**Background**

Operators of automated handling lines turn grippers and workpieces over between stations. They run the machines themselves and pay for their repairs. Their commonest stoppages are hoses and sensor cables that chafe as the tool turns. They need a pneumatic swivel actuator that turns the tool through half a turn and carries its air and signals with it.

**Goals**

- Swing 180°, with each end adjustable by at least 5° either way, and a cushioned stop at both ends.
- Usable torque of 4.5 N m at 6 bar; mean speed 180°/s.
- Carry 5 kg on the axis, in any attitude, with its centre of mass up to 60 mm in front of the tool face. Load inertia up to 0.15 kg m².
- Pass four air lines at 6 bar and six sensor signals to the tool. No hose or cable may sweep round outside.
- Last 5 million swings at up to 15 a minute.
- Seals, stops and connectors can be replaced in the operator's workshop, without soldering.

**Constraints**

- Supply 2 to 10 bar through two M5 ports; −10 to +60 °C, indoors.
- At most 220 × 95 × 125 mm without mating cables, and 2.6 kg.
- Tool pattern: four M6 on a 26 mm circle, with 9 mm centring sleeves.
- Machine pattern: four M6 on 76 × 34 mm, with 9 mm centring sleeves.
- Air lines: 4 mm tube at both ends.
- Signals: three four-pole M8 connectors on the machine side and six three-pole M8 on the tool side, 24 V, 0.1 A per sensor.
- The operators' 8 mm T-slot proximity switches must detect the end positions.
- Volume 1,200 a year; factory cost at most €600.
- The maker is a mid-sized pneumatics firm with its own machining, grinding, moulding and assembly. It has regular suppliers for castings, profiles, sheet metal, gears, heat treatment, coatings, rubber and electronics.

# The design

**Torque inside a short, low box**

The brief asks for 4.5 N m of usable torque at 6 bar, so the theoretical figure must be higher to pay for seal friction. A toothed piston driving a pinion gives constant torque over the whole swing. The question is whether to use one piston or two.

With two opposed 25 mm pistons, each pushes 491 mm² × 0.6 MPa = 295 N. On a pitch radius of 8.75 mm that makes 2 × 294.5 × 0.00875 = 5.15 N m. A single piston on the same pinion needs a 35.4 mm bore, which makes the body about 10 mm higher and uses up nearly all of the height limit. It also puts 982 N sideways on the shaft at 10 bar. Keeping a 25 mm bore and doubling the pinion instead doubles the stroke from 27.5 to 55 mm. Rack and stroke then each grow by 27.5 mm, and the drive becomes about 250 mm long against 220 allowed. Two pistons win, and while both drive, their tooth forces cancel at the shaft.

The pinion has 25 teeth of module 0.7. At 10 bar each rack pushes 491 N over a tooth face of 18.6 mm. With a form factor of 0.34, the root stress is 491 / (18.6 × 0.7 × 0.34) = 111 MPa, rising to about 170 MPa during a cushioned stop. The flanks then see about 720 MPa, so the hardness that pinion and racks need for 5 million swings still has to be worked out. The odd tooth number doesn't call for a second rack design: a quarter turn is 6.25 teeth, so with its gaps a quarter pitch off centre one rack serves both sides. That saves a part number and a set-up.

**Stopping the load**

At 10 bar both pistons still push while the load is being stopped: 982 N × 12 mm = 11.8 J. The load adds ½ × 0.15 × 3.14² = 0.7 J at mean speed, or 3 J if it arrives twice as fast. I buy hydraulic absorbers, M16 × 1 with 12 mm stroke, rated at 20 J. Each stands in line with a rack, and its nose is the hard stop. Screwing it in or out sets the end of the swing.

They therefore sit in the working chambers, where 10 bar on the 5 mm rod pushes it in with 19.6 N. The return spring must beat that, so I specify 25 N and a body sealed for 10 bar. An ordinary absorber won't do as a spare.

**One profile, two caps**

The body needs two bores, two lengthwise air passages and four switch slots, all running the same way. Milled from plate, it would need 3 mm holes drilled 110 mm deep and four T-slots cut. As an extrusion in aluminium 6063 it has them all from the start, and about 140 m of profile, saw cuts included, covers a year. This choice serves the cost aim most. The bores are then bored to position and honed.

Each port feeds the near end of its own bore and the far end of the other one, so the racks move in opposite directions. The link runs through crossing airways in the port cap, a passage in the body and a drilling in the absorber cap. Both caps are milled from 6061 bar. A die-casting tool for 1,200 a year would still leave every airway, thread and spigot to be machined.

A magnet on each rack faces the slots. The racks are stainless 420, which is magnetic, so the magnet stands on a flat, clear of the surrounding steel.

**Holding the tool**

The payload's centre may lie 112 mm above the plane of the pistons. With the axis horizontal, 49 N there loads the upper bearing with 185 N and the lower with 136 N, across a spread of 34.2 mm. Each stop at 10 bar adds about 0.6 kN to either bearing, because one rack is then held while the other still pushes. The upper bearing is a thin 6807 under the flange, clamped by a threaded collar of stainless 303. The lower is a 6902 whose outer ring floats by 0.3 mm. When the tool hangs, a retaining ring below the 6902 backs up the press fit of the upper bearing.

The flange would block the hob if it were one piece with the pinion. I make it separately, press it on and pin it crosswise. At 10 bar the two 3 mm pins alone would see 8.6 N m / 7.7 mm / 2 = 560 N each, or 79 MPa in shear.

**Four air lines and six signals through an 11.5 mm bore**

Hoses looped round the drive are what the operators want to be rid of. I put a rotary union in a fixed housing under the body. A brass rotor with five O-rings separates four ring grooves, stacked 4.8 mm apart. Four brass tubes soldered into the rotor rise through the hollow shaft and plug into O-rings in a disc on the flange. Two unequal dogs on the shaft turn the rotor, so the tubes don't have to drive it.

For the signals, a slip ring allows endless turning, which nobody needs here, and it brings wearing contacts and cost. A ten-way flat cable coiled round the rotor's foot takes the swing as slight bending. It carries six signals and two ways each for 24 V and 0 V, so the 0.6 A supply splits into 0.3 A a way against 0.5 A allowed. It rises between the air tubes to a distributor board in the top disc, which feeds six M8 sockets.

The housing is aluminium because of the mass limit. Its blank is about 230 cm³: 0.6 kg in aluminium, 1.8 kg in steel. It is milled from bar, and the union's bore, grooves and bearing seat are turned in one chucking. The two discs are turned from 6061. The bottom cover and the keeper under the tube seals are laser-cut sheet. Bearings, fittings, seals and connectors are bought.

**Putting it together, and getting back in**

The racks go in first, because their piston lands can't pass the pinion. The shaft, with flange and upper bearing, is then lowered into mesh. Collar, lower bearing, retaining ring, caps and absorbers follow. The union is built and wired on the bench, then raised to the body with cable and tubes leading, and held by two M6. The air disc and the signal disc close the top.

For repair, two tie screws, one cable plug, four flange screws and two housing screws release the discs and the union. Nothing is unsoldered. The housing screws are reached from the mounting face, so the drive must leave the machine first. Piston seals cost more work: the shaft has to be pressed up out of the lower bearing, which is then replaced.

**Check against the brief**

- Swing and adjustment: met. 180°, and each end moves 10° outward and far more than 5° inward.
- Cushioned stops: met on energy while throttled and, after venting, filled slowly: at most about 15 J against 20 J. At 15 swings a minute each absorber takes up to 450 × 15 J = 6.75 kJ an hour, which its supplier must confirm. The buyer has yet to confirm the throttles and the soft-start valve.
- Torque: to be tested. 5.15 N m leaves 0.65 N m for the friction of four piston seals and five union rings. Over the last 79° it leaves only 0.43 N m, because the absorber's spring takes 25 N × 8.75 mm = 0.22 N m. The friction must be calculated first; if it is higher, bores or pinion must grow.
- Speed: to be tested with the port restrictors in, since they may slow the swing at low supply pressure and the absorbers work over its last 79°. Time is short at 6 bar too: 101° at 300°/s take 0.34 s, and an even slowing over 79° takes 0.53 s. Of the one second allowed, that leaves about 0.13 s for venting and getting up to speed, which a heavy load may overrun. If a sum for 0.15 kg m² confirms that, the restrictors must be wider and the absorbers stronger.
- Payload: met by the bearings, whose 0.8 kN at most allows (4.3 / 0.8)³ = 155 million turns against 2.5 million; stiffness under the tool is to be tested.
- Air lines and signals: met, four and six, with nothing sweeping outside. The 1.5 mm cross holes in the rotor are the narrowest point and will slow large grippers.
- Life: to be tested, above all the flat cable and the union's O-rings.
- Repair in the workshop: met, though piston seals need a press and a new lower bearing.
- Supply and temperature: 2 bar (1.72 − 0.22 = 1.5 N m for friction and load), 10 bar and −10 to +60 °C are to be tested.
- Size: met. 196 mm long with an absorber at its outermost setting, 84 mm over fittings and plugs, 113 mm high, against 220 × 95 × 125 mm.
- Mass: estimated at 2.26 kg against 2.6 kg, to be weighed.
- Tool, machine, port, tube, connector and switch interfaces: met as given, with M6 on 26 mm and on 76 × 34 mm, 9 mm sleeves, two M5 ports, 4 mm tube, three four-pole and six three-pole M8, and T-slots for 8 mm switches. Whether the switches detect the magnets at both ends is to be tested.
- Cost: not costed; quotes and machining times must be summed against €600. The extruded body, the single rack design and the coiled cable serve it.

Weak spots, of which I accept only the second:

- Only 1.1 mm of metal separates the upper bearing's seat from the pressurised bores. As a hoop that is 1 MPa × 12.5 / 1.1 = 11 MPa, but every body gets a pressure test. The collar's clamping force and the pressure cycles aren't in that sum, so a fatigue calculation of this web is still due.
- The crossing airways are 42 and 47 mm deep and need a long 2 mm drill.
- If someone ran the drive without throttles and with open ports, I estimate about 400 MPa at the tooth roots. The throttles are not optional. A stop at 10 bar would then take 982 N × 27.5 mm = 27 J, beyond the absorber's 20 J, and the tool could strike someone at far more than its set speed. So each M5 port ends in a fixed restrictor, a 0.6 mm hole drilled from the spigot's face, through which both chambers of its circuit empty. With the flow choked, each mm² passes 198 cm³/s of chamber air. At a flow factor of 0.8 the hole lets out 0.283 × 0.8 × 198 = 45 cm³/s, and 982 mm² of piston then moves at 46 mm/s, or about 300°/s. That is the steady speed, and a heavy load can run ahead of it. Before release a test must therefore show that the holes hold the swing to 360°/s, and thus a stop to about 15 J, at 10 bar without throttles. After venting, no air ahead of the pistons brakes the first swing, so the manual also calls for a soft-start valve in the supply.

design.py (build123d, millimetres) builds the pieces and their assembly, and ends with product, the parts list, where each made piece names the folder of its shop programs. Its other words: bodies: what moves as one, the first standing still; joins: how the copies of a body hold; joints: a tree, each at 0 in the pose drawn; flexible: thin and springy; stops: copies that meet at the end of a range; couples: gears, screws, belts and cables; followers: pushed along until they touch; cables: drawn only; order: each copy with the way it comes from, and how far; show: about six seconds of the product at work; stands: false if it is held, hung or bolted down; mounted: what a wall, door or bench holds; yearly: how many are made in a year; spec: the ratings, loads, sizes and flows of such a product; drives: what moves each axis; tools: tool points with their payload; tolerances: datums, sizes and fits that matter, by piece. Part 1 of 2:

FILE: design.py
"""Pneumatic twin-piston swivel drive, size 25, 180 degrees, with shock absorbers and a through-feed for four air lines and six signals."""

from math import acos, asin, cos, degrees, hypot, pi, radians, sin, tan

from build123d import *


# ---------------------------------------------------------------- drive
SWING = 180
POSE = 37
BAR, MOST_BAR = 6, 10
BORE, BORE_Y = 25, 16.2
MODULE, TEETH, PRESSURE_ANGLE, BACKLASH = 0.7, 25, 20, 0.04
PITCH_R, TOOTH_PITCH = MODULE * TEETH / 2, pi * MODULE
MM_PER_DEGREE = radians(PITCH_R)
STROKE = SWING * MM_PER_DEGREE

# ---------------------------------------------------------------- body: origin on the flange axis, in the plane of the bores
BODY_L, BODY_W, BODY_H, TOP_W, SHOULDER_W, CORNER_R = 110, 73, 40, 66.4, 72.6, 1
SLOT_FLOOR, SLOT_LIP, SLOT_Z, SLOT_MOUTH, SLOT_ROOM, SLOT_R = 31.5, 35, 4.85, 5.3, 6.6, 0.4  # T-slots for 8 mm proximity switches
SEAL_LEAD, SEAL_ANGLE = 0.6, 30  # the ramp at a bore's mouth that a seal passes
PASSAGE_D, PASSAGE_Y, PASSAGE_Z = 3, 21.5, -15.6  # lengthwise air passages
CAP_SCREWS = [(y, z) for y in (-29, 29) for z in (-13.5, 13.5)]
CAP_TAP, CAP_DRILL = 12.5, 15
MOUNT_X, MOUNT_RECESS_D, MOUNT_RECESS, MOUNT_HEAD_D, MOUNT_HEAD = 40, 12, 2.6, 10.5, 10  # recess for a 12 mm centring sleeve
MOUNTS = [(x, 0) for x in (-MOUNT_X, MOUNT_X)]
MOUNT_TAP = 14  # M6 from below
SLEEVE_D, SLEEVE_BORE, SLEEVE_L, SLEEVE_RECESS = 9, 6.4, 4, 2.1  # centring sleeve 9 h7 in 9 H7
ACCESSORY_X = 49
TOP_RECESSES = [(x, y) for x in (-ACCESSORY_X, ACCESSORY_X) for y in (-17, 17)]
TOP_THREADS = [(x, y) for x in (-ACCESSORY_X, ACCESSORY_X) for y in (-7, 7)]
TOP_TAP, TOP_DRILL, THREAD_SINK = 6, 7.5, 0.3
PINION_ROOM = 20
WINDOW_D, WINDOW_Y, WINDOW_L, WINDOW_RAMP = 25.3, BORE_Y - 0.5, 19.6, 14  # each bore is relieved where the pinion room breaks in, so that a seal passes clear of that edge
KEY_D, KEY_L, KEY_Z = 3, 6, 14  # a pin that lets a cap or the air disc go on one way only
KEY_TIGHT_D, KEY_SEAT, KEY_FREE_D, KEY_ROOM = 2.97, 3.5, 3.5, 4  # its press fit, and the hole that it enters
MAIN_BEARING, MAIN_Z = (35, 47, 7), 13.6  # 6807: bore, outside, width; its underside
FOOT_BEARING, FOOT_Z, FOOT_FLOAT = (15, 28, 7), -20.6, 0.3  # 6902; its outer ring floats
RING_RELIEF_D, RING_RELIEF = 43, 0.3  # clears the inner ring
LEAD = 0.3  # chamfer at the mouth of a fit

# ---------------------------------------------------------------- bearing collar: origin on the body's top face
COLLAR_D, COLLAR_H, COLLAR_GAP, COLLAR_LIP_D, COLLAR_EDGE = 63, 2.6, 0.3, 43.5, 0.6
COLLAR_THREAD, COLLAR_PITCH, COLLAR_PILOT, COLLAR_NECK = 56, 0.75, 55.2, 54.8
COLLAR_THREAD_Z, COLLAR_END, BODY_THREAD = (-1, -4), -6, 4.8
SPANNER_D, SPANNER_R, SPANNER_DEPTH = 3, 26.5, 1.2  # holes for a pin spanner

# ---------------------------------------------------------------- end caps: origin on the joint face, +x outward
CAP_T, CAP_INSET, NOTCH_Y, NOTCH_H = 10.5, 0.2, 31.3, 16.8
CAP_H = BODY_H - 2 * CAP_INSET
CAP_HEAD_D, CAP_HEAD = 9.5, 5.3
SPIGOT_D, SPIGOT_L, SPIGOT_GROOVE_D, SPIGOT_GROOVE_W, SPIGOT_GROOVE_X = 24.9, 4, 23, 1.6, -2.2
CAP_RING, PASSAGE_RING = (23, 1.2), (3.5, 1)  # O-rings: bore, cord
PASSAGE_SEAT_D, PASSAGE_SEAT = 5.5, 0.75
PORT_Y, PORT_TAP, PORT_DRILL, PORT_BORE = 10, 5.5, 7, 2.5  # M5 working ports
RESTRICTOR_D, RESTRICTOR_L = 0.6, 2  # each port ends in this hole, drilled from the spigot's face; it limits the swing if throttles are missing
AIRWAY, BALL_D, PLUGGED_D, PLUGGED_DEPTH, BALL_SINK = 2, 3, 2.92, 28, 1.8  # reamed for the ball; a long drilling steps down to the airway's size
PLUGGED_SINK_D = 4.2
CROSS_Z, INNER_X, OUTER_X = -3.8, 3.3, 7.6  # two cross drillings that pass each other
INNER_DIP, OUTER_DIP = 3, 6  # degrees; each dips under the other circuit's port
INNER_END, OUTER_END = -10, 15  # where they reach the far bore
FAR_LINK_Z = -8.2  # mouth of the passage in the absorber cap's spigot

# ---------------------------------------------------------------- racks: origin in the middle, teeth toward -y
RACK_L, RACK_D, RACK_END_EDGE, NOTCH_L, NOTCH_R = 71, 24.7, 0.5, 49, 0.76
RACK_PITCH_Y = PITCH_R - BORE_Y
RACK_GAPS = [(k + 0.25) * TOOTH_PITCH for k in range(-9, 10)]  # a quarter pitch off centre, so that one rack serves both sides
BAND_X, BAND_GROOVE_W, BAND_GROOVE_D = 27.7, 4, 22
SEAL_X, SEAL_GROOVE_W, SEAL_GROOVE_D = 32.6, 3, 19
MAGNET = (4, 3, 6)  # poled along the stroke, as the switches need it
MAGNET_FLAT_Y, MAGNET_FLAT_L, MAGNET_SEAT, MAGNET_SEAT_L, MAGNET_SEAT_R = 9, 18, 0.5, 10, 1.6  # it stands free on a flat, where the rack's steel doesn't shunt it

# ---------------------------------------------------------------- flange shaft and flange: origin as the body's
# The flange is a piece of its own, pressed on and pinned, so that the hob runs through the pinion
FLANGE_D, FLANGE_Z, HUB_Z = 38, 23, 13.8
PINION_Z = (FOOT_Z + FOOT_BEARING[2], HUB_Z)  # the teeth reach past the racks' on both sides, and their ends are the shoulders for bearing and flange
CLIP_D, CLIP_T, CLIP_GROOVE_D, CLIP_GROOVE_W, CLIP_EDGE = 17.1, 1, 14.3, 1.1, 1.1  # retaining ring under the foot bearing, for a hanging tool; its groove is that of DIN 471 for 15
FLANGE_BORE, FLANGE_TIGHT, SHAFT_Z, SHAFT_BORE = 15.4, 0.04, (FOOT_Z - CLIP_GROOVE_W - CLIP_EDGE, FLANGE_Z - 0.1), 11.5
CROSS_PIN_L, CROSS_PIN_R, CROSS_PIN_Z, CROSS_PINS = 10, 6, 17, (90, 270)
JOURNAL_TIGHT = 0.01  # with js5, between k5 and m5 in the bearings
HUB_D, JOURNAL_D, STUB_D = MAIN_BEARING[0] + JOURNAL_TIGHT, FOOT_BEARING[0] + JOURNAL_TIGHT, FLANGE_BORE + FLANGE_TIGHT
RELIEF, RELIEF_W = 0.2, 0.8  # run-outs for the grinding wheel
FLANGE_R, FLANGE_RECESS, FLANGE_PIN_D, FLANGE_PIN = 13, 1.6, 4, 5
DOG_D, DOG_H, DOG_ANGLE, DOGS = 14.4, 2.7, 45, [(1, 4), (-1, 3)]  # side and width: unequal, so that the rotor goes on one way only

# ---------------------------------------------------------------- shock absorbers
ABSORBER_D, ABSORBER_L, ABSORBER_TAIL_D, ABSORBER_TAIL, ABSORBER_STROKE = 16, 80, 14.5, 13.5, 12
ROD_D, ROD_L = 5, 24
NOSE_X = -(RACK_L + STROKE) / 2  # the hard stop; screwing an absorber in or out moves its end of the swing by +10 to -190 degrees
SEAL_WASHER, PLAIN_WASHER, LOCK_NUT = (25, 2.4), (24, 1.6), (19, 5)

# ---------------------------------------------------------------- transfer housing: origin in its underside
HOUSING_D, HOUSING_W, HOUSING_H = 100, 60, 41
INLET_Z, INLET_STEP, INLET_X = 17.8, 4.8, 5
INLETS = [(INLET_X * (-1) ** k, INLET_Z + k * INLET_STEP) for k in range(4)]
FITTING_D, FITTING_L, FITTING_THREAD, FITTING_SEAT_D, INLET_SINK = 8, 11, 3.5, 8.3, 2
FITTING_TAP, FITTING_DRILL, INLET_BORE = 4.8, 6.2, 2.5
INSERT_Z, INSERT_SEAT_D, INSERT_D, INSERT_T = 20, 34.2, 34.1, 6
INSERT_GROOVE_D, INSERT_GROOVE_W, SET_SCREW_D, SET_SCREW_L = 30.8, 2.65, 2.5, 4  # the set screw is reached from the underside, and stays behind that mounting face
PLUG_R, PLUG_ANGLE, PANEL_THREAD, PANEL_PITCH = 8.5, 23, 8, 0.5
PLUG_ROOM_D, PLUG_ROOM_Y = 32, 16
UNION_D, UNION_LEAD = 22, 0.4  # bore of the rotary union
AIR_GROOVE_D, AIR_GROOVE_W, AIR_RAMP, INLET_END = 27, 1.5, (0.25, 0.35), 11.6  # an inlet ends in a ring groove with ramps (deep, long), so no O-ring meets a drilled edge
UNION_BEARING, UNION_Z, UNION_RELIEF_D = (15, 21, 4), 9.5, 19  # 6702
FOOT_ROOM_D, FOOT_ROOM = 28.6, 1  # under the foot bearing
COVER, COVER_R, COVER_T, COVER_PLAY, COVER_RECESS = (56, 44), 6, 2.28, 0.3, 2.7  # the cover lies behind the mounting face
COVER_SCREWS = [(x, y) for x in (-23, 23) for y in (-16, 16)]
COVER_TAP, COVER_DRILL, COVER_HOLE, COVER_SINK_D = 6.5, 8, 3.6, 6.75
HOUSING_HEAD_D, HOUSING_HEAD = 11, 26
FEET = [(x, y) for x in (-38, 38) for y in (-17, 17)]  # M6 with centring recesses
FOOT_TAP, FOOT_DRILL = 14, 16.5

# ---------------------------------------------------------------- flat cable, coiled like a clock spring under the rotor
TAPE_W, TAPE_T, TAPE_BEND, COIL_TURNS = 5.5, 0.2, 1.6, 3
COIL_D, COIL_TOP, COIL_TIP_R, SLIT_W = 27.2, 8.6, 1, 2.1
SLIT_X, BAY_X, BAY_W, BAY_R = COIL_D / 2 - SLIT_W, -6, 4.8, 1.8  # the way from the coil to the plug room
GRIP_D, GRIP_SEAT_D, GRIP_Y, GRIP_R = 4, 3.5, 12.5, 4.4  # a rubber cord presses the cable on the wall of a slit, at each end of the coil
TAPE_SLOT, TAPE_ROOM_D, TAPE_ROOM, TAPE_ANGLE, TAPE_LOOP_R = (6.2, 1.6), 9, 3, DOG_ANGLE - 90, 22.5  # through the air disc, and its loop of slack in the signal disc

# ---------------------------------------------------------------- rotor of the union: origin as the housing's
ROTOR_D, ROTOR_Z, ROTOR_SHOULDER_D = 21.85, (3, 39.85), 16.8
ROTOR_RECESS_D, ROTOR_RECESS = 17.4, 2  # takes the shaft's end with its retaining ring
ROTOR_FLOOR = ROTOR_Z[1] - ROTOR_RECESS
SPOOL_D, SPOOL_ROUND = 14.8, 2  # its foot, on which the flat cable winds
UNION_RING, RING_GROOVE_D, RING_GROOVE_W = (19, 1.5), 19.5, 1.8
UNION_RINGS = [INLET_Z + (k - 0.5) * INLET_STEP for k in range(5)]
ROTOR_BAND_Z, ROTOR_BAND_D, ROTOR_BAND_W = 37.55, 19, 2.5
DOG_PLAY, DOG_POCKET, DOG_POCKET_L, DOG_POCKET_R, DOG_CORNER = 0.2, 2.8, 4, 6.2, 1.2
TUBE_D, TUBE_WALL, TUBE_L, TUBE_EDGE, TUBE_R, TUBE_SPREAD = 2.5, 0.25, 55, 0.15, 4.4, 10  # two pairs, with the flat cable between them
TUBE_SOCKET_D, TUBE_SOCKET, TUBE_LINK, CROSS_HOLE = 2.6, 4, 2.4, 1.5
CABLE_WAY, CABLE_WAY_Z, CABLE_HOLE_D = 6, 14.5, 3.2  # round below, two holes side by side between the air lines
LINES = [0, 90, 180, 270]  # where each air line leaves

# ---------------------------------------------------------------- distributor: each disc's origin in the face that it sits on
DISC_D, AIR_H, SIGNAL_H, SEAM, TOP_CHAMFER = 63, 13, 17, 0.1, (2.5, 1.4)
REGISTER_D, REGISTER, REGISTER_PLAY = 58, 1, 0.05
OUTLET_Z, OUTLET_SEAT_R = 6.5, 21.6
CHANNEL_D, CHANNEL_END = 3, 3.9
DISC_HEAD_D, DISC_HEAD_Z, DISC_RECESS = 11, 5.8, 2.5
TIE_R, TIE_ANGLE, TIE_HEAD_D, TIE_HEAD = 21.5, 27, 9.8, 5.4
DOWEL_D, DOWEL_L, DOWEL_R, DOWEL_ANGLE, DOWEL_HOLE = 4, 10, 25, 150, 6
DOWEL_TIGHT_D, DOWEL_SLIP_D = 3.97, 4.03  # pressed into the air disc, free in the signal disc
TOOL_RECESS, TOOL_LEAD = 2.6, 0.15
TOOL_TAP, TOOL_DRILL = 9.4, 11
SOCKET_Z, SOCKETS = 7.5, [0, 69, 111, 180, 249, 291]
TUBE_RING, TUBE_SEAT_D, TUBE_SEAT = (TUBE_D, 1), 4.1, 1.3  # each tube plugs into an O-ring
KEEPER_D, KEEPER_T, KEEPER_HOLE, KEEPER_PLAY, KEEPER_RECESS = 14, 1.52, 2.7, 0.2, 1.6
WELL_R, WELL_D, WELL = 21.5, 8.6, 12  # room behind each socket

# ---------------------------------------------------------------- boards and their connectors
BOARD_T, BOARD_PLAY, BOARD_HOLE, BOARD_TAP, BOARD_DRILL = 1, 0.5, 3.2, 5, 6.5
BOARD_D, BOARD_EAR, LEDGE_Z, BOARD_RELIEF_D, BOARD_RELIEF = 34, 7.8, 4.5, 33, 0.5  # the distributor board hangs parts down
BOARD_SCREWS = [(0, -WELL_R), (0, WELL_R)]
HEADER_R, HEADER_TURN, ZIF_BACK = 13.3, 5, 4  # the headers stand a little aside, clear of the flat cable
PLUG_BOARD_D, PLUG_BOARD_FLAT, PLUG_BOARD_SCREWS, PLUG_HEADER_Y, PLUG_ZIF_Y = 31.4, -10, [(-12, 0), (12, 0)], 9.5, -3
SH_PITCH, SH_Y, SH_H, SH_NOSE, SH_REAR, SH_LEAD_Z = 1, (-2.6, 1.65), 2.9, (3, 2.1), 2, 1.45  # JST SH, side entry: mouth and back, height; the lead housing's nose (long, high) and rear
ZIF_W, ZIF_Y, ZIF_H, ZIF_SLOT, ZIF_SLOT_Z = 8.1, (-4.4, 1.2), 2, (5.6, 3.5, 0.3), 0.7  # Hirose FH12, 10 ways at 0.5
SH_TIGHT, LEAD_D, LEAD_BEND = 0.04, 0.7, 2.4

# ---------------------------------------------------------------- heights in the product
BODY_Z = HOUSING_H + BODY_H / 2
AIR_Z = BODY_Z + FLANGE_Z
SIGNAL_Z = AIR_Z + AIR_H - REGISTER
TUBE_Z = ROTOR_FLOOR - TUBE_SOCKET
COIL_Z = ROTOR_Z[0] + TAPE_W / 2

COARSE = {2.5: 0.45, 3: 0.5, 4: 0.7, 5: 0.8, 6: 1}
CLEARANCE = {5: 5.5, 6: 6.6}
UP, DOWN = (0, 0, 1), (0, 0, -1)


def polar(r, angle):
    return r * cos(radians(angle)), r * sin(radians(angle))


FLANGE_HOLES = [polar(FLANGE_R, 45 + a) for a in LINES]
FLANGE_PINS = [(-FLANGE_R, 0), (FLANGE_R, 0)]
FLANGE_KEY = (0, FLANGE_R)
TUBE_ANGLES = [a - TUBE_SPREAD * (-1) ** k for k, a in enumerate(LINES)]
TUBES = [polar(TUBE_R, a) for a in TUBE_ANGLES]
TIES = [polar(TIE_R, TIE_ANGLE + a) for a in (0, 180)]
DOWEL = polar(DOWEL_R, DOWEL_ANGLE)
CABLE_HOLES = [polar(side * (CABLE_WAY - CABLE_HOLE_D) / 2, DOG_ANGLE) for side in (-1, 1)]
HOUSING_GRIP, SPOOL_GRIP = (SLIT_X + GRIP_SEAT_D / 2, GRIP_Y), (GRIP_R, (TAPE_T - GRIP_SEAT_D) / 2)
PLUGS = [polar(PLUG_R, 180 - PLUG_ANGLE - 120 * k) for k in range(3)]
SPANNER_HOLES = [(-SPANNER_R, 0), (SPANNER_R, 0)]
PLUG_PINS = [(-1.7, 0.5), (-1.08, -1.45), (1.08, -1.45), (1.7, 0.5)]  # IEC 61076-2-104, four poles
SOCKET_POLES = [(1.7, 0), (0, 1.7), (-1.7, 0)]  # IEC 61076-2-104, a socket's face: pin 1 (24 V) on the right, pin 4 (signal) on top, pin 3 (0 V) on the left


# ================================================================ shared features
def half_section(outline):
    """The half section of a round piece from its (diameter, z) corners."""
    with BuildSketch(Plane.XZ) as section:
        Polygon(*[(d / 2, z) for d, z in outline], align=None)
    return section.sketch


def holes(places, way, steps):
    """Cuts a stepped hole, given as (diameter, depth) corners, from each place along way."""
    outline = [(0, 0), *steps] + [(0, steps[-1][1])] * (steps[-1][0] > 0)
    with BuildPart(mode=Mode.PRIVATE) as cutter:
        revolve(half_section(outline), Axis.Z)
    add([Plane(place, z_dir=way).location * cutter.part for place in places], mode=Mode.SUBTRACT)


def level(points, z):
    return [(x, y, z) for x, y in points]


def across(points, x):
    return [(x, y, z) for y, z in points]


def point_length(d):
    return d / 2 / tan(radians(59))


def plain(d, depth, start=0):
    return [(d, start), (d, depth)]


def drilled(d, depth, start=0):
    return [*plain(d, depth, start), (0, depth + point_length(d))]


def recess(d, depth, lead=LEAD):
    return [(d + 2 * lead, 0), *plain(d, depth, lead)]


def ramp(d, lead=SEAL_LEAD, start=0):
    return [(d + 2 * lead, start), (d, start + lead / tan(radians(SEAL_ANGLE)))]


def tapped(d, thread, depth, start=0):
    return [*plain(d, thread, start), *drilled(d - COARSE[d], depth, thread)]


def sunk(d, thread, depth):
    """A tapped hole with a small countersink."""
    return [(d + 2 * THREAD_SINK, 0), *tapped(d, thread, depth, THREAD_SINK)]


def key_seat():
    return recess(KEY_TIGHT_D, KEY_SEAT)


def key_room():
    return [(KEY_FREE_D + 2 * LEAD, 0), *drilled(KEY_FREE_D, KEY_ROOM, LEAD)]


def groove(outside, d, middle, width):
    return [(outside, middle - width / 2), (d, middle - width / 2), (d, middle + width / 2), (outside, middle + width / 2)]


# ================================================================ drive
def body_section():
    """The extruded outline, with two T-slots a side."""
    with BuildSketch() as section:
        lip = SLOT_Z + SLOT_MOUTH / 2
        side = [(TOP_W / 2, -BODY_H / 2), (SHOULDER_W / 2, -lip), (BODY_W / 2, -lip + SLOT_MOUTH), (BODY_W / 2, lip - SLOT_MOUTH), (SHOULDER_W / 2, lip), (TOP_W / 2, BODY_H / 2)]
        Polygon(*side, *[(-y, -z) for y, z in side], align=None)
        fillet([v for v in section.vertices() if abs(v.Y) > lip + 1], CORNER_R)
        for way in (-1, 1):
            with Locations([(way * (SLOT_FLOOR + SLOT_LIP) / 2, z) for z in (-SLOT_Z, SLOT_Z)]):
                RectangleRounded(SLOT_LIP - SLOT_FLOOR, SLOT_ROOM, SLOT_R, mode=Mode.SUBTRACT)
            with Locations([(way * BODY_W / 2, z) for z in (-SLOT_Z, SLOT_Z)]):
                Rectangle(BODY_W / 2 - SLOT_FLOOR, SLOT_MOUTH, mode=Mode.SUBTRACT)
    return section.sketch


FOOT_SEAT = BODY_H / 2 + FOOT_Z + FOOT_BEARING[2] + FOOT_FLOAT


def make_body():
    top = BODY_H / 2
    with BuildPart() as body:
        extrude(Plane.YZ * body_section(), BODY_L / 2, both=True)
        holes([(-BODY_L / 2, y, 0) for y in (-BORE_Y, BORE_Y)], (1, 0, 0), [*ramp(BORE), *[(d, BODY_L - x) for d, x in reversed(ramp(BORE))]])
        holes([(-BODY_L / 2, y, PASSAGE_Z) for y in (-PASSAGE_Y, PASSAGE_Y)], (1, 0, 0), plain(PASSAGE_D, BODY_L))
        for way in (-1, 1):
            holes(across(CAP_SCREWS, way * BODY_L / 2), (-way, 0, 0), tapped(5, CAP_TAP, CAP_DRILL))
            holes([(way * BODY_L / 2, 0, KEY_Z)], (-way, 0, 0), key_room())
            holes([(0, y, 0) for y in (-WINDOW_Y, WINDOW_Y)], (way, 0, 0), [*plain(WINDOW_D, WINDOW_L / 2), (WINDOW_D - 2, WINDOW_L / 2 + 1 / tan(radians(WINDOW_RAMP)))])
        # collar thread and pilot, pinion room and lower bearing seat
        floor = top - MAIN_Z
        holes([(0, 0, top)], DOWN, [*plain(COLLAR_THREAD, BODY_THREAD), *plain(COLLAR_PILOT, floor, BODY_THREAD), *plain(RING_RELIEF_D, floor + RING_RELIEF, floor), *plain(PINION_ROOM, BODY_H, floor + RING_RELIEF)])
        holes([(0, 0, -top)], UP, recess(FOOT_BEARING[1], FOOT_SEAT))
        # mounting pattern
        holes(level(MOUNTS, top), DOWN, [*recess(MOUNT_RECESS_D, MOUNT_RECESS), *plain(MOUNT_HEAD_D, MOUNT_HEAD, MOUNT_RECESS), *plain(6 - COARSE[6], BODY_H, MOUNT_HEAD)])
        holes(level(MOUNTS, -top), UP, [*recess(SLEEVE_D, SLEEVE_RECESS), *plain(6, MOUNT_TAP, SLEEVE_RECESS)])
        holes(level(TOP_RECESSES, top), DOWN, recess(SLEEVE_D, SLEEVE_RECESS))
        holes(level(TOP_THREADS, top), DOWN, sunk(4, TOP_TAP, TOP_DRILL))
    return body.part


def cap_section():
    """The body's outline, a little smaller, with one notch a side that lets the switches into their slots."""
    with BuildSketch() as section:
        wide, top = SHOULDER_W / 2 - CAP_INSET, TOP_W / 2 - CAP_INSET
        side = [(top, -CAP_H / 2), (wide, -NOTCH_H / 2), (NOTCH_Y, -NOTCH_H / 2), (NOTCH_Y, NOTCH_H / 2), (wide, NOTCH_H / 2), (top, CAP_H / 2)]
        Polygon(*side, *[(-y, -z) for y, z in side], align=None)
        fillet([v for v in section.vertices() if abs(v.Y) > NOTCH_H], CORNER_R)
    return section.sketch


def cap_blank():
    """What both caps share: two sealed spigots, four screw holes, and the seats of the passage seals and the key pin."""
    with BuildPart(mode=Mode.PRIVATE) as spigot:
        revolve(half_section([(0, -SPIGOT_L), (SPIGOT_D - 2 * LEAD, -SPIGOT_L), (SPIGOT_D, LEAD - SPIGOT_L), *groove(SPIGOT_D, SPIGOT_GROOVE_D, SPIGOT_GROOVE_X, SPIGOT_GROOVE_W), (SPIGOT_D, 0), (0, 0)]), Axis.Z)
    with BuildPart(mode=Mode.PRIVATE) as cap:
        extrude(Plane.YZ * cap_section(), CAP_T)
        add([Plane((0, y, 0), z_dir=(1, 0, 0)).location * spigot.part for y in (-BORE_Y, BORE_Y)])
        holes(across(CAP_SCREWS, CAP_T), (-1, 0, 0), [*plain(CAP_HEAD_D, CAP_HEAD), *plain(CLEARANCE[5], CAP_T, CAP_HEAD)])
        holes([(0, y, PASSAGE_Z) for y in (-PASSAGE_Y, PASSAGE_Y)], (1, 0, 0), plain(PASSAGE_SEAT_D, PASSAGE_SEAT))
        holes([(0, 0, KEY_Z)], (1, 0, 0), key_seat())
    return cap.part


# Airways as (mouth, way, depth). Each port feeds its own bore, and from there the far end of the other one.
PAST, CAP_FOOT, CROSS_Y = 0.3, -CAP_H / 2, NOTCH_Y + 0.2
CROSSINGS = [(INNER_X, 1, INNER_DIP, INNER_END), (OUTER_X, -1, OUTER_DIP, OUTER_END)]


def cross_level(side, dip, y):
    return CROSS_Z - (CROSS_Y - side * y) * tan(radians(dip))


PORT_CAP_PLUGGED = [
    *[((x, side * CROSS_Y, CROSS_Z), (0, *polar(1, -90 - side * (90 - dip))), (CROSS_Y - side * end) / cos(radians(dip)) + PAST) for x, side, dip, end in CROSSINGS],
    *[((x, side * PASSAGE_Y, CAP_FOOT), UP, cross_level(side, dip, side * PASSAGE_Y) - CAP_FOOT + PAST) for x, side, dip, end in CROSSINGS],
]
PORT_CAP_LINKS = [
    *[((-SPIGOT_L, end, cross_level(side, dip, end)), (1, 0, 0), SPIGOT_L + x + PAST) for x, side, dip, end in CROSSINGS],
    *[((0, side * PASSAGE_Y, PASSAGE_Z), (1, 0, 0), x + PAST) for x, side, dip, end in CROSSINGS],
]
ABSORBER_CAP_PLUGGED = [((INNER_X, y, CAP_FOOT), UP, FAR_LINK_Z - CAP_FOOT + PAST) for y in (-PASSAGE_Y, PASSAGE_Y)]
ABSORBER_CAP_LINKS = [((x, y, z), (1, 0, 0), INNER_X + PAST - x) for x, z in ((-SPIGOT_L, FAR_LINK_Z), (0, PASSAGE_Z)) for y in (-PASSAGE_Y, PASSAGE_Y)]


def airways(plugged, links):
    for mouth, way, depth in plugged:
        holes([mouth], way, [(PLUGGED_SINK_D, 0), *drilled(PLUGGED_D, min(depth, PLUGGED_DEPTH), (PLUGGED_SINK_D - PLUGGED_D) / 2)])
    for mouth, way, depth in [hole for hole in plugged if hole[2] > PLUGGED_DEPTH] + links:
        holes([mouth], way, drilled(AIRWAY, depth))


def make_port_cap():
    with BuildPart() as cap:
        add(cap_blank())
        ports = [(CAP_T, y, 0) for y in (-PORT_Y, PORT_Y)]
        holes(ports, (-1, 0, 0), sunk(5, PORT_TAP, PORT_DRILL))
        holes(ports, (-1, 0, 0), drilled(PORT_BORE, CAP_T + SPIGOT_L - RESTRICTOR_L))
        holes(ports, (-1, 0, 0), plain(RESTRICTOR_D, CAP_T + SPIGOT_L))
        airways(PORT_CAP_PLUGGED, PORT_CAP_LINKS)
    return cap.part


def make_absorber_cap():
    with BuildPart() as cap:
        add(cap_blank())
        holes([(CAP_T, y, 0) for y in (-BORE_Y, BORE_Y)], (-1, 0, 0), plain(ABSORBER_D, CAP_T + SPIGOT_L))  # M16 x 1
        airways(ABSORBER_CAP_PLUGGED, ABSORBER_CAP_LINKS)
    return cap.part


def magnet_seat():
    with BuildSketch() as section:
        RectangleRounded(MAGNET[0] + 0.1, MAGNET_SEAT_L, MAGNET_SEAT_R)
    return section.sketch


def make_rack():
    end = RACK_L / 2
    half = [*groove(RACK_D, BAND_GROOVE_D, BAND_X, BAND_GROOVE_W), *groove(RACK_D, SEAL_GROOVE_D, SEAL_X, SEAL_GROOVE_W), (RACK_D, end - RACK_END_EDGE), (RACK_D - 2 * RACK_END_EDGE, end), (0, end)]
    tip, root = RACK_PITCH_Y - MODULE, RACK_PITCH_Y + 1.25 * MODULE
    wide, narrow = ((TOOTH_PITCH / 2 + BACKLASH) / 2 + (RACK_PITCH_Y - y) * tan(radians(PRESSURE_ANGLE)) for y in (tip, root))
    with BuildPart() as rack:
        revolve(Rot(0, 90, 0) * half_section([(d, -x) for d, x in reversed(half)] + half), Axis.X)
        with BuildSketch():
            with Locations((0, tip)):
                RectangleRounded(NOTCH_L, RACK_D, NOTCH_R, align=(Align.CENTER, Align.MAX))
            with Locations((0, MAGNET_FLAT_Y)):
                RectangleRounded(MAGNET_FLAT_L, RACK_D, NOTCH_R, align=(Align.CENTER, Align.MIN))
            with Locations([(x, 0) for x in RACK_GAPS]):
                Polygon((-wide, tip), (wide, tip), (narrow, root), (-narrow, root), align=None)
        extrude(amount=RACK_D, both=True, mode=Mode.SUBTRACT)
        extrude(Plane.XZ.offset(-MAGNET_FLAT_Y) * magnet_seat(), MAGNET_SEAT, dir=(0, -1, 0), mode=Mode.SUBTRACT)
    return rack.part


def pinion_section():
    """Involute teeth, the first on +x."""
    base, root, tip = PITCH_R * cos(radians(PRESSURE_ANGLE)), PITCH_R - 1.25 * MODULE, PITCH_R + MODULE

    def involute(r):
        angle = acos(base / r)
        return tan(angle) - angle

    radii = [base + (tip - base) * k / 5 for k in range(6)]
    flank = [(r, degrees((TOOTH_PITCH / 2 - BACKLASH) / 2 / PITCH_R + involute(PITCH_R) - involute(r))) for r in radii]
    step, foot = 360 / TEETH, flank[0][1]
    with BuildSketch() as section:
        with BuildLine():
            for k in range(TEETH):
                a = k * step
                for side in (-1, 1):
                    Line(polar(root, a + side * foot), polar(base, a + side * foot))
                    Spline([polar(r, a + side * half) for r, half in flank])
                RadiusArc(polar(tip, a - flank[-1][1]), polar(tip, a + flank[-1][1]), -tip)
                RadiusArc(polar(root, a + foot), polar(root, a + step - foot), -root)
        make_face()
    return section.sketch


SHOULDER_Z = MAIN_Z + MAIN_BEARING[2]
DOG_Z = SHAFT_Z[0] - DOG_H


def cross_pin_holes(d, depth):
    for angle in CROSS_PINS:
        holes([(*polar(d / 2, angle), CROSS_PIN_Z)], (*polar(-1, angle), 0), plain(KEY_TIGHT_D, depth))


def make_flange_shaft():
    (end, top), (low, high) = SHAFT_Z, PINION_Z
    with BuildPart() as shaft:
        revolve(half_section([
            (0, end), (DOG_D, end), (JOURNAL_D, end + LEAD), *groove(JOURNAL_D, CLIP_GROOVE_D, FOOT_Z - CLIP_GROOVE_W / 2, CLIP_GROOVE_W),
            *groove(JOURNAL_D, JOURNAL_D - 2 * RELIEF, low - RELIEF_W / 2, RELIEF_W)[:3],
            *groove(STUB_D, STUB_D - 2 * RELIEF, high + RELIEF_W / 2, RELIEF_W)[1:], (STUB_D, top - LEAD), (STUB_D - 2 * LEAD, top), (0, top)]), Axis.Z)
        extrude(Plane.XY.offset(low) * pinion_section(), high - low, dir=UP)
        with BuildSketch(Plane.XY.offset(DOG_Z).rotated((0, 0, DOG_ANGLE))):
            for side, width in DOGS:
                with Locations((side * DOG_D / 2, 0)):
                    Rectangle(DOG_D, width)
            Circle(DOG_D / 2, mode=Mode.INTERSECT)
        extrude(amount=DOG_H)
        holes([(0, 0, top)], DOWN, recess(SHAFT_BORE, top - DOG_Z))
        holes([(0, 0, DOG_Z)], UP, drilled(SHAFT_BORE + 2 * LEAD, DOG_H + LEAD))  # lead-in for the air tubes
        cross_pin_holes(STUB_D, STUB_D / 4)
    return shaft.part


def make_flange():
    with BuildPart() as flange:
        revolve(half_section([
            (0, HUB_Z), (HUB_D - 2 * LEAD, HUB_Z), (HUB_D, HUB_Z + LEAD), *groove(HUB_D, HUB_D - 2 * RELIEF, SHOULDER_Z - RELIEF_W / 2, RELIEF_W)[:3],
            (FLANGE_D, SHOULDER_Z), (FLANGE_D, FLANGE_Z - LEAD), (FLANGE_D - 2 * LEAD, FLANGE_Z), (0, FLANGE_Z)]), Axis.Z)
        holes([(0, 0, HUB_Z)], UP, recess(FLANGE_BORE, FLANGE_Z - HUB_Z))
        holes(level(FLANGE_HOLES, FLANGE_Z), DOWN, [*recess(SLEEVE_D, FLANGE_RECESS), *plain(6, FLANGE_Z - HUB_Z, FLANGE_RECESS)])
        holes(level(FLANGE_PINS, FLANGE_Z), DOWN, drilled(FLANGE_PIN_D, FLANGE_PIN))
        holes([(*FLANGE_KEY, FLANGE_Z)], DOWN, recess(KEY_FREE_D, KEY_SEAT))
        cross_pin_holes(HUB_D, HUB_D / 3)
    return flange.part


COLLAR_LIP_Z = SHOULDER_Z - BODY_H / 2
COLLAR_PILOT_D = COLLAR_PILOT - 0.05


def make_bearing_collar():
    seat = MAIN_BEARING[1]
    start, end = COLLAR_THREAD_Z
    with BuildPart() as collar:
        revolve(half_section([
            (seat + 2 * LEAD, COLLAR_END), (COLLAR_PILOT_D - 2 * LEAD, COLLAR_END), (COLLAR_PILOT_D, COLLAR_END + LEAD), (COLLAR_PILOT_D, end), (COLLAR_THREAD, end + 0.4),
            (COLLAR_THREAD, start), (COLLAR_NECK, start), (COLLAR_NECK, COLLAR_GAP), (COLLAR_D, COLLAR_GAP), (COLLAR_D, COLLAR_H - COLLAR_EDGE), (COLLAR_D - 2 * COLLAR_EDGE, COLLAR_H),
            (COLLAR_LIP_D, COLLAR_H), (COLLAR_LIP_D, COLLAR_LIP_Z), (seat, COLLAR_LIP_Z), (seat, COLLAR_END + LEAD)]), Axis.Z)
        holes(level(SPANNER_HOLES, COLLAR_H), DOWN, plain(SPANNER_D, SPANNER_DEPTH))
    return collar.part


# ================================================================ through-feed
def housing_section():
    with BuildSketch() as section:
        Circle(HOUSING_D / 2)
        Rectangle(HOUSING_D + 1, HOUSING_W, mode=Mode.INTERSECT)
    return section.sketch


INLET_DEPTH = HOUSING_W / 2 - INLET_END
SET_SCREW_Y = (HOUSING_W - INSERT_T) / 2


def fitting_hole(sink):
    return [*plain(FITTING_SEAT_D, sink), *tapped(5, sink + FITTING_TAP, sink + FITTING_DRILL, sink)]


def coil_room():
    """A round well for the coil, and a slit from its rim to a bay under the plug room."""
    with BuildSketch() as section:
        Circle(COIL_D / 2)
        with Locations((SLIT_X, 0)):
            Rectangle(SLIT_W, PLUG_ROOM_Y + BAY_W / 2, align=Align.MIN)
        with Locations((BAY_X, PLUG_ROOM_Y)):
            RectangleRounded(COIL_D / 2 - BAY_X, BAY_W, BAY_R, align=Align.MIN)
        fillet(section.vertices().filter_by_position(Axis.X, SLIT_X - 0.01, SLIT_X + 0.01), COIL_TIP_R)
    return section.sketch


# The union's bore as (diameter, depth) corners from the joint face: room under the foot bearing, seal bore, bearing seat, shoulder
UNION_STEP = HOUSING_H - UNION_Z - UNION_BEARING[2]
UNION_BORE = [*plain(FOOT_ROOM_D, FOOT_ROOM), *ramp(UNION_D, UNION_LEAD, FOOT_ROOM), (UNION_D, UNION_STEP), *[(d, UNION_STEP + z) for d, z in recess(*UNION_BEARING[1:])],
              *plain(UNION_RELIEF_D, HOUSING_H - COIL_TOP + 1, HOUSING_H - UNION_Z)]


def make_transfer_housing():
    flat, (deep, long) = HOUSING_W / 2, AIR_RAMP
    with BuildPart() as housing:
        extrude(housing_section(), HOUSING_H)
        # rotary union
        holes([(0, 0, HOUSING_H)], DOWN, UNION_BORE)
        holes([(0, 0, z - AIR_GROOVE_W / 2 - long) for x, z in INLETS], UP, [(UNION_D, 0), *groove(UNION_D + 2 * deep, AIR_GROOVE_D, long + AIR_GROOVE_W / 2, AIR_GROOVE_W), (UNION_D, AIR_GROOVE_W + 2 * long)])
        inlets = [(x, -flat, z) for x, z in INLETS]
        holes(inlets, (0, 1, 0), fitting_hole(INLET_SINK))
        holes(inlets, (0, 1, 0), drilled(INLET_BORE, INLET_DEPTH))
        # plug insert, its set screw, the plug board's screws and the flat cable's room
        holes([(0, flat, INSERT_Z)], (0, -1, 0), [*recess(INSERT_SEAT_D, INSERT_T), *plain(PLUG_ROOM_D, flat - PLUG_ROOM_Y, INSERT_T)])
        holes([(0, SET_SCREW_Y, 0)], UP, plain(SET_SCREW_D, INSERT_Z))
        holes([(x, PLUG_ROOM_Y, INSERT_Z + z) for x, z in PLUG_BOARD_SCREWS], (0, -1, 0), tapped(3, BOARD_TAP, BOARD_DRILL))
        extrude(coil_room(), COIL_TOP, dir=UP, mode=Mode.SUBTRACT)
        holes([(*HOUSING_GRIP, 0)], UP, plain(GRIP_SEAT_D, COIL_TOP))
        with BuildSketch():
            RectangleRounded(*(size + 2 * COVER_PLAY for size in COVER), COVER_R + COVER_PLAY)
        extrude(amount=COVER_RECESS, mode=Mode.SUBTRACT)
        holes(level(COVER_SCREWS, COVER_RECESS), UP, tapped(3, COVER_TAP, COVER_DRILL))
        # to the body, and to the machine
        holes(level(MOUNTS, 0), UP, [*plain(HOUSING_HEAD_D, HOUSING_HEAD), *plain(CLEARANCE[6], HOUSING_H, HOUSING_HEAD)])
        holes(level(MOUNTS, HOUSING_H), DOWN, recess(SLEEVE_D, SLEEVE_RECESS))
        holes(level(FEET, 0), UP, [*recess(SLEEVE_D, SLEEVE_RECESS), *tapped(6, FOOT_TAP, FOOT_DRILL, SLEEVE_RECESS)])
    return housing.part


def make_bottom_cover():
    with BuildPart() as cover:
        with BuildSketch():
            RectangleRounded(*COVER, COVER_R)
        extrude(amount=COVER_T)
        holes(level(COVER_SCREWS, 0), UP, [(COVER_SINK_D, 0), *plain(COVER_HOLE, COVER_T, (COVER_SINK_D - COVER_HOLE) / 2)])
    return cover.part


def make_plug_insert():
    with BuildPart() as insert:
        revolve(half_section([(0, -INSERT_T), (INSERT_D - 2 * LEAD, -INSERT_T), (INSERT_D, LEAD - INSERT_T), *groove(INSERT_D, INSERT_GROOVE_D, -INSERT_T / 2, INSERT_GROOVE_W), (INSERT_D, -LEAD), (INSERT_D - 2 * LEAD, 0), (0, 0)]), Axis.Z)
        holes(level(PLUGS, 0), DOWN, plain(PANEL_THREAD, INSERT_T))  # M8 x 0.5
    return insert.part


def spool():
    """The rotor's foot, slit along x. The flat cable lies on the slit's rounded wall."""
    with BuildPart(mode=Mode.PRIVATE) as foot:
        with BuildSketch():
            Circle(SPOOL_D / 2)
            Circle(CABLE_WAY / 2, mode=Mode.SUBTRACT)
            with Locations((0, TAPE_T / 2)):
                Rectangle(SPOOL_D, SLIT_W, align=(Align.MIN, Align.MAX), mode=Mode.SUBTRACT)
            with Locations(SPOOL_GRIP):
                Circle(GRIP_SEAT_D / 2, mode=Mode.SUBTRACT)
        extrude(amount=COIL_TOP - ROTOR_Z[0])
        fillet(foot.edges().filter_by(Axis.Z).sort_by(Axis.X)[-1], SPOOL_ROUND)
    return foot.part


def dog_pocket(side, width):
    with BuildSketch() as section:
        with Locations(polar(side * DOG_POCKET_R, DOG_ANGLE)):
            RectangleRounded(DOG_POCKET_L, width + DOG_PLAY, DOG_CORNER, rotation=DOG_ANGLE)
    return section.sketch


SPINDLE_D, SPINDLE_TOP = UNION_BEARING[0] + JOURNAL_TIGHT, UNION_Z + UNION_BEARING[2]
ROTOR_STEPS = [(SPOOL_D, UNION_Z - LEAD), (SPINDLE_D, UNION_Z), (SPINDLE_D, SPINDLE_TOP), (ROTOR_SHOULDER_D, SPINDLE_TOP), (ROTOR_SHOULDER_D, SPINDLE_TOP + RING_RELIEF),
               (ROTOR_D - 2 * LEAD, SPINDLE_TOP + RING_RELIEF), (ROTOR_D, SPINDLE_TOP + RING_RELIEF + LEAD)]
ROTOR_GROOVES = [*[(RING_GROOVE_D, z, RING_GROOVE_W) for z in UNION_RINGS], (ROTOR_BAND_D, ROTOR_BAND_Z, ROTOR_BAND_W)]


def make_union_rotor():
    foot, top = ROTOR_Z
    with BuildPart() as rotor:
        revolve(half_section([(0, COIL_TOP), (SPOOL_D, COIL_TOP), *ROTOR_STEPS, *[corner for sizes in ROTOR_GROOVES for corner in groove(ROTOR_D, *sizes)], (ROTOR_D, top - LEAD), (ROTOR_D - 2 * LEAD, top), (0, top)]), Axis.Z)
        add(Location((0, 0, foot), DOG_ANGLE) * spool())
        holes([(0, 0, top)], DOWN, recess(ROTOR_RECESS_D, ROTOR_RECESS))
        holes([(0, 0, foot)], UP, drilled(CABLE_WAY, CABLE_WAY_Z - foot))
        holes(level(CABLE_HOLES, top), DOWN, plain(CABLE_HOLE_D, top - CABLE_WAY_Z + 1))
        for dog in DOGS:
            extrude(Pos(0, 0, ROTOR_FLOOR) * dog_pocket(*dog), DOG_POCKET, dir=DOWN, mode=Mode.SUBTRACT)
        for angle, tube, (x, z) in zip(TUBE_ANGLES, TUBES, INLETS):
            holes([(*tube, ROTOR_FLOOR)], DOWN, [*plain(TUBE_SOCKET_D, TUBE_SOCKET), *drilled(TUBE_LINK, ROTOR_FLOOR - z + PAST, TUBE_SOCKET)])
            holes([(*polar(ROTOR_D / 2, angle), z)], (*polar(-1, angle), 0), drilled(CROSS_HOLE, ROTOR_D / 2 - TUBE_R))
    return rotor.part


def make_air_tube():
    bore = TUBE_D - 2 * TUBE_WALL
    with BuildPart() as tube:
        revolve(half_section([(bore, 0), (TUBE_D, 0), (TUBE_D, TUBE_L - TUBE_EDGE), (TUBE_D - 2 * TUBE_EDGE, TUBE_L), (bore, TUBE_L)]), Axis.Z)
    return tube.part


def make_cable_grip():
    with BuildPart() as grip:
        with BuildSketch():
            Circle(GRIP_D / 2)
        extrude(amount=TAPE_W)
    return grip.part


def tape_slot():
    with BuildSketch() as section:
        SlotOverall(*TAPE_SLOT, rotation=DOG_ANGLE)
    return section.sketch


def make_seal_keeper():
    """Lies on the shaft's end, spaces the tubes and closes the seats of their O-rings."""
    with BuildPart() as keeper:
        with BuildSketch():
            Circle(KEEPER_D / 2)
            with Locations(TUBES):
                Circle(KEEPER_HOLE / 2, mode=Mode.SUBTRACT)
            add(tape_slot(), mode=Mode.SUBTRACT)
        extrude(amount=KEEPER_T)
    return keeper.part


def make_air_disc():
    floor, rim = AIR_H - REGISTER, DISC_D / 2
    with BuildPart() as disc:
        revolve(half_section([(0, 0), (DISC_D - 2 * LEAD, 0), (DISC_D, LEAD), (DISC_D, AIR_H), (REGISTER_D + 2 * LEAD, AIR_H), (REGISTER_D, AIR_H - LEAD), (REGISTER_D, floor), (0, floor)]), Axis.Z)
        holes([(0, 0, floor)], DOWN, recess(TAPE_ROOM_D, TAPE_ROOM))
        extrude(tape_slot(), floor, dir=UP, mode=Mode.SUBTRACT)
        holes([(0, 0, 0)], UP, recess(KEEPER_D + KEEPER_PLAY, KEEPER_RECESS))
        holes([(*FLANGE_KEY, 0)], UP, key_seat())
        holes(level(FLANGE_HOLES, floor), DOWN, [*plain(DISC_HEAD_D, floor - DISC_HEAD_Z), *plain(CLEARANCE[6], floor, floor - DISC_HEAD_Z)])
        holes(level(FLANGE_HOLES[::2], 0), UP, recess(SLEEVE_D, DISC_RECESS))
        holes(level(TIES, floor), DOWN, plain(5, floor))
        holes([(*DOWEL, floor)], DOWN, [(DOWEL_D + 2 * LEAD, 0), *drilled(DOWEL_TIGHT_D, DOWEL_HOLE, LEAD)])
        holes(level(TUBES, KEEPER_RECESS), UP, [*plain(TUBE_SEAT_D, TUBE_SEAT), *drilled(TUBE_SOCKET_D, OUTLET_Z - KEEPER_RECESS, TUBE_SEAT)])
        for angle in LINES:
            mouth, inward = (*polar(rim, angle), OUTLET_Z), (*polar(-1, angle), 0)
            holes([mouth], inward, fitting_hole(rim - OUTLET_SEAT_R))
            holes([mouth], inward, drilled(CHANNEL_D, rim - CHANNEL_END))
    return disc.part


def board_room():
    """A round middle, with an arm to each socket, to the board's screws and for the flat cable's loop."""
    with BuildSketch() as section:
        Circle(BOARD_D / 2 + BOARD_PLAY)
        for angle in (*SOCKETS, 90, 270, TAPE_ANGLE):
            SlotCenterPoint(polar(WELL_R / 2, angle), polar(WELL_R, angle), BOARD_EAR + 2 * BOARD_PLAY)
        offset(amount=1)
        offset(amount=-1)
    return section.sketch


WELLS = [polar(WELL_R, a) for a in SOCKETS]


def make_signal_disc():
    spigot, rim = REGISTER_D - REGISTER_PLAY, REGISTER + SEAM
    with BuildPart() as disc:
        revolve(half_section([(0, 0), (spigot - 2 * LEAD, 0), (spigot, LEAD), (spigot, rim), (DISC_D, rim), (DISC_D, SIGNAL_H - TOP_CHAMFER[1]), (DISC_D - 2 * TOP_CHAMFER[0], SIGNAL_H), (0, SIGNAL_H)]), Axis.Z)
        # room for the board and the leads
        extrude(board_room(), LEDGE_Z, dir=UP, mode=Mode.SUBTRACT)
        holes([(0, 0, LEDGE_Z)], UP, plain(BOARD_RELIEF_D, BOARD_RELIEF))
        holes(level(WELLS, 0), UP, plain(WELL_D, WELL))
        holes(level(BOARD_SCREWS, LEDGE_Z), UP, tapped(3, BOARD_TAP, BOARD_DRILL))
        holes([(*DOWEL, 0)], UP, [(DOWEL_D + 2 * LEAD, 0), *drilled(DOWEL_SLIP_D, DOWEL_HOLE, LEAD)])
        for angle in SOCKETS:
            holes([(*polar(DISC_D / 2, angle), SOCKET_Z)], (*polar(-1, angle), 0), plain(PANEL_THREAD, DISC_D / 2 - WELL_R))  # M8 x 0.5
        # tool face
        holes(level(FLANGE_HOLES, SIGNAL_H), DOWN, [*recess(SLEEVE_D, TOOL_RECESS, TOOL_LEAD), *plain(6, TOOL_TAP, TOOL_RECESS), *plain(6 - COARSE[6], TOOL_DRILL, TOOL_TAP)])
        holes(level(TIES, SIGNAL_H), DOWN, [*plain(TIE_HEAD_D, TIE_HEAD), *plain(CLEARANCE[5], SIGNAL_H, TIE_HEAD)])
    return disc.part


# Connectors on their boards as (x, y, turn); unturned, a mouth looks to -y. The distributor board is turned over about x, which mirrors its angles.
SENSOR_HEADERS = [(*polar(HEADER_R, HEADER_TURN - a), HEADER_TURN - a + 90) for a in SOCKETS]
DISTRIBUTOR_ZIF = (*polar(-ZIF_BACK, -TAPE_ANGLE), 90 - TAPE_ANGLE)
PLUG_HEADER, PLUG_ZIF = (0, PLUG_HEADER_Y, 0), (0, PLUG_ZIF_Y, 0)


def make_distributor_board():
    with BuildPart() as board:
        with BuildSketch() as outline:
            Circle(BOARD_D / 2)
            SlotCenterToCenter(2 * WELL_R, BOARD_EAR, rotation=90)
            fillet([v for v in outline.vertices() if abs(abs(v.X) - BOARD_EAR / 2) < 0.01 and hypot(v.X, v.Y) < BOARD_D / 2 + 0.1], 2)
        extrude(amount=BOARD_T)
        holes(level(BOARD_SCREWS, 0), UP, plain(BOARD_HOLE, BOARD_T))
    return board.part

def make_plug_board():
    with BuildPart() as board:
        with BuildSketch():
            Circle(PLUG_BOARD_D / 2)
            with Locations((0, PLUG_BOARD_FLAT)):
                Rectangle(PLUG_BOARD_D, PLUG_BOARD_D, align=(Align.CENTER, Align.MAX), mode=Mode.SUBTRACT)
        extrude(amount=BOARD_T)
        holes(level(PLUG_BOARD_SCREWS, 0), UP, plain(BOARD_HOLE, BOARD_T))
    return board.part


# ================================================================ bought parts: catalogue sizes outside
def round_part(outline):
    with BuildPart() as part:
        revolve(half_section(outline), Axis.Z)
    return part.part


def ring(bore, outside, height, start=0):
    return round_part([(bore, start), (outside, start), (outside, start + height), (bore, start + height)])


def hexagon(flats, z):
    with BuildSketch(Plane.XY.offset(z)) as section:
        RegularPolygon(flats / 2, 6, major_radius=False)
    return section.sketch


def keyed(outline, flats, top, depth):
    """A round part with a hexagon socket in its top."""
    with BuildPart() as part:
        revolve(half_section(outline), Axis.Z)
        extrude(hexagon(flats, top), -depth, mode=Mode.SUBTRACT)
    return part.part


def nut_body(flats, height):
    corners, edge = flats / cos(radians(30)), flats * 0.045
    with BuildPart(mode=Mode.PRIVATE) as part:
        extrude(hexagon(flats, 0), height)
        revolve(half_section([(0, 0), (flats - 0.1, 0), (corners + 0.1, edge), (corners + 0.1, height - edge), (flats - 0.1, height), (0, height)]), Axis.Z, mode=Mode.INTERSECT)
    return part.part


def shank(d, length):
    return [(0, -length), (0.78 * d, -length), (d, 0.11 * d - length)]


def cap_screw(d, length):
    head, key = {5: (8.5, 4), 6: (10, 5)}[d]
    return keyed([*shank(d, length), (d, 0), (head, 0), (head, 0.9 * d), (0.9 * head, d), (0, d)], key, d, 0.55 * d)


def o_ring(bore, cord):
    with BuildPart() as part:
        Torus((bore + cord) / 2, cord / 2)
    return part.part


def make_cap_screw():
    return cap_screw(5, 16)


def make_tie_screw():
    return cap_screw(5, 20)


def make_flange_screw():
    return cap_screw(6, 14)


def make_housing_screw():
    return cap_screw(6, 25)


def make_cover_screw():
    return keyed([*shank(3, 8), (3, -1.86), (6.72, 0), (0, 0)], 2, 0, 1.3)


def make_board_screw():
    return keyed([*shank(3, 5), (3, 0), (5.7, 0), (5.7, 0.25), (5.2, 0.66), (4, 1.3), (2.4, 1.65), (0, 1.65)], 2, 1.65, 1.1)


def make_set_screw():
    return keyed([*shank(SET_SCREW_D, SET_SCREW_L), (SET_SCREW_D, 0), (0, 0)], 1.3, 0, 1.56)


def pin(d, length):
    return round_part([(0, 0), (0.8 * d, 0), (d, 0.1 * d), (d, length - 0.1 * d), (0.8 * d, length), (0, length)])


def make_dowel():
    return pin(DOWEL_D, DOWEL_L)


def make_key_pin():
    return pin(KEY_D, KEY_L)


def make_cross_pin():
    return pin(KEY_D, CROSS_PIN_L)


def make_centring_sleeve():
    return round_part([(SLEEVE_BORE, 0), (SLEEVE_D - 2 * LEAD, 0), (SLEEVE_D, LEAD), (SLEEVE_D, SLEEVE_L - LEAD), (SLEEVE_D - 2 * LEAD, SLEEVE_L), (SLEEVE_BORE, SLEEVE_L)])


def make_retaining_ring():
    with BuildPart() as clip:
        with BuildSketch():
            Circle(CLIP_D / 2)
            Circle(CLIP_GROOVE_D / 2, mode=Mode.SUBTRACT)
            Rectangle(CLIP_D, CLIP_T, align=(Align.MIN, Align.CENTER), mode=Mode.SUBTRACT)
        extrude(amount=CLIP_T)
    return clip.part


def make_ball_plug():
    with BuildPart() as ball:
        Sphere(BALL_D / 2)
    return ball.part


def make_magnet():
    with BuildPart() as magnet:
        Box(*MAGNET, align=(Align.CENTER, Align.MIN, Align.CENTER))
    return magnet.part


def make_cap_o_ring():
    return o_ring(*CAP_RING)


def make_passage_o_ring():
    return o_ring(*PASSAGE_RING)


def make_union_o_ring():
    return o_ring(RING_GROOVE_D - 0.2, UNION_RING[1])


def make_tube_o_ring():
    return o_ring(*TUBE_RING)


def make_piston_seal():
    inner, outer, half = SEAL_GROOVE_D - 0.2, BORE + 0.6, 1.25
    return round_part([(inner, -0.6), (inner + 1.4, -half), (outer - 2.4, -half), (outer, -0.3), (outer, 0.3), (outer - 2.4, half), (inner + 1.4, half), (inner, 0.6)])


def slit_band(bore, groove_d, width):
    with BuildPart() as band:
        with BuildSketch():
            Circle(bore / 2 - 0.02)
            Circle(groove_d / 2, mode=Mode.SUBTRACT)
            Rectangle(bore, 1, align=(Align.MIN, Align.CENTER), mode=Mode.SUBTRACT)
        extrude(amount=width / 2 - 0.05, both=True)
    return band.part


def make_guide_band():
    return slit_band(BORE, BAND_GROOVE_D, BAND_GROOVE_W)


def make_rotor_guide_band():
    return slit_band(UNION_D, ROTOR_BAND_D, ROTOR_BAND_W)


RING_SHARE = 0.32  # of a ball bearing's section, for each ring


def inner_ring(bore, outside, width):
    return ring(bore, bore + RING_SHARE * (outside - bore), width)


def outer_ring(bore, outside, width):
    """With its balls and seals."""
    seal, shoulder = bore + RING_SHARE * (outside - bore) + 0.1, outside - RING_SHARE * (outside - bore)
    return round_part([(seal, 0.3), (shoulder, 0.3), (shoulder, 0), (outside, 0), (outside, width), (shoulder, width), (shoulder, width - 0.3), (seal, width - 0.3)])


def make_main_bearing_inner_ring():
    return inner_ring(*MAIN_BEARING)


def make_main_bearing_outer_ring():
    return outer_ring(*MAIN_BEARING)


def make_foot_bearing_inner_ring():
    return inner_ring(*FOOT_BEARING)


def make_foot_bearing_outer_ring():
    return outer_ring(*FOOT_BEARING)


def make_union_bearing_inner_ring():
    return inner_ring(*UNION_BEARING)


def make_union_bearing_outer_ring():
    return outer_ring(*UNION_BEARING)


def make_shock_absorber():
    """Nose at z = 0, tail toward +z."""
    neck, tail = ABSORBER_L - ABSORBER_TAIL, ABSORBER_TAIL_D
    return keyed([(0, ROD_L), (ROD_D + 0.06, ROD_L), (ROD_D + 0.06, 0), (tail, 0), (ABSORBER_D, 0.75), (ABSORBER_D, neck - 0.75), (tail, neck), (tail, ABSORBER_L - 0.4), (tail - 0.8, ABSORBER_L), (0, ABSORBER_L)], 5, ABSORBER_L, 4)


def make_absorber_rod():
    return round_part([(0, 0), (ROD_D - 0.8, 0), (ROD_D, 0.4), (ROD_D, ROD_L), (0, ROD_L)])


def make_sealing_washer():
    return ring(ABSORBER_D, *SEAL_WASHER)


def make_plain_washer():
    return ring(ABSORBER_D + 0.3, *PLAIN_WASHER)


def make_lock_nut():
    with BuildPart() as nut:
        add(nut_body(*LOCK_NUT))
        holes([(0, 0, 0)], UP, plain(ABSORBER_D, LOCK_NUT[1]))
    return nut.part


def make_push_in_fitting():
    """Seat at z = 0, mouth toward +z; takes 4 mm tube."""
    with BuildPart() as fitting:
        revolve(half_section([*shank(5, FITTING_THREAD), (5, 0), (FITTING_D, 0), (FITTING_D, FITTING_L - 0.4), (FITTING_D - 0.8, FITTING_L), (5.6, FITTING_L), (5.6, FITTING_L - 2.2), (6.3, FITTING_L - 2.2), (6.3, FITTING_L - 3), (4.1, FITTING_L - 3), (4.1, 1.5), (0, 1.5)]), Axis.Z)
        extrude(hexagon(2.5, 1.5), -1.5 - FITTING_THREAD, mode=Mode.SUBTRACT)
    return fitting.part
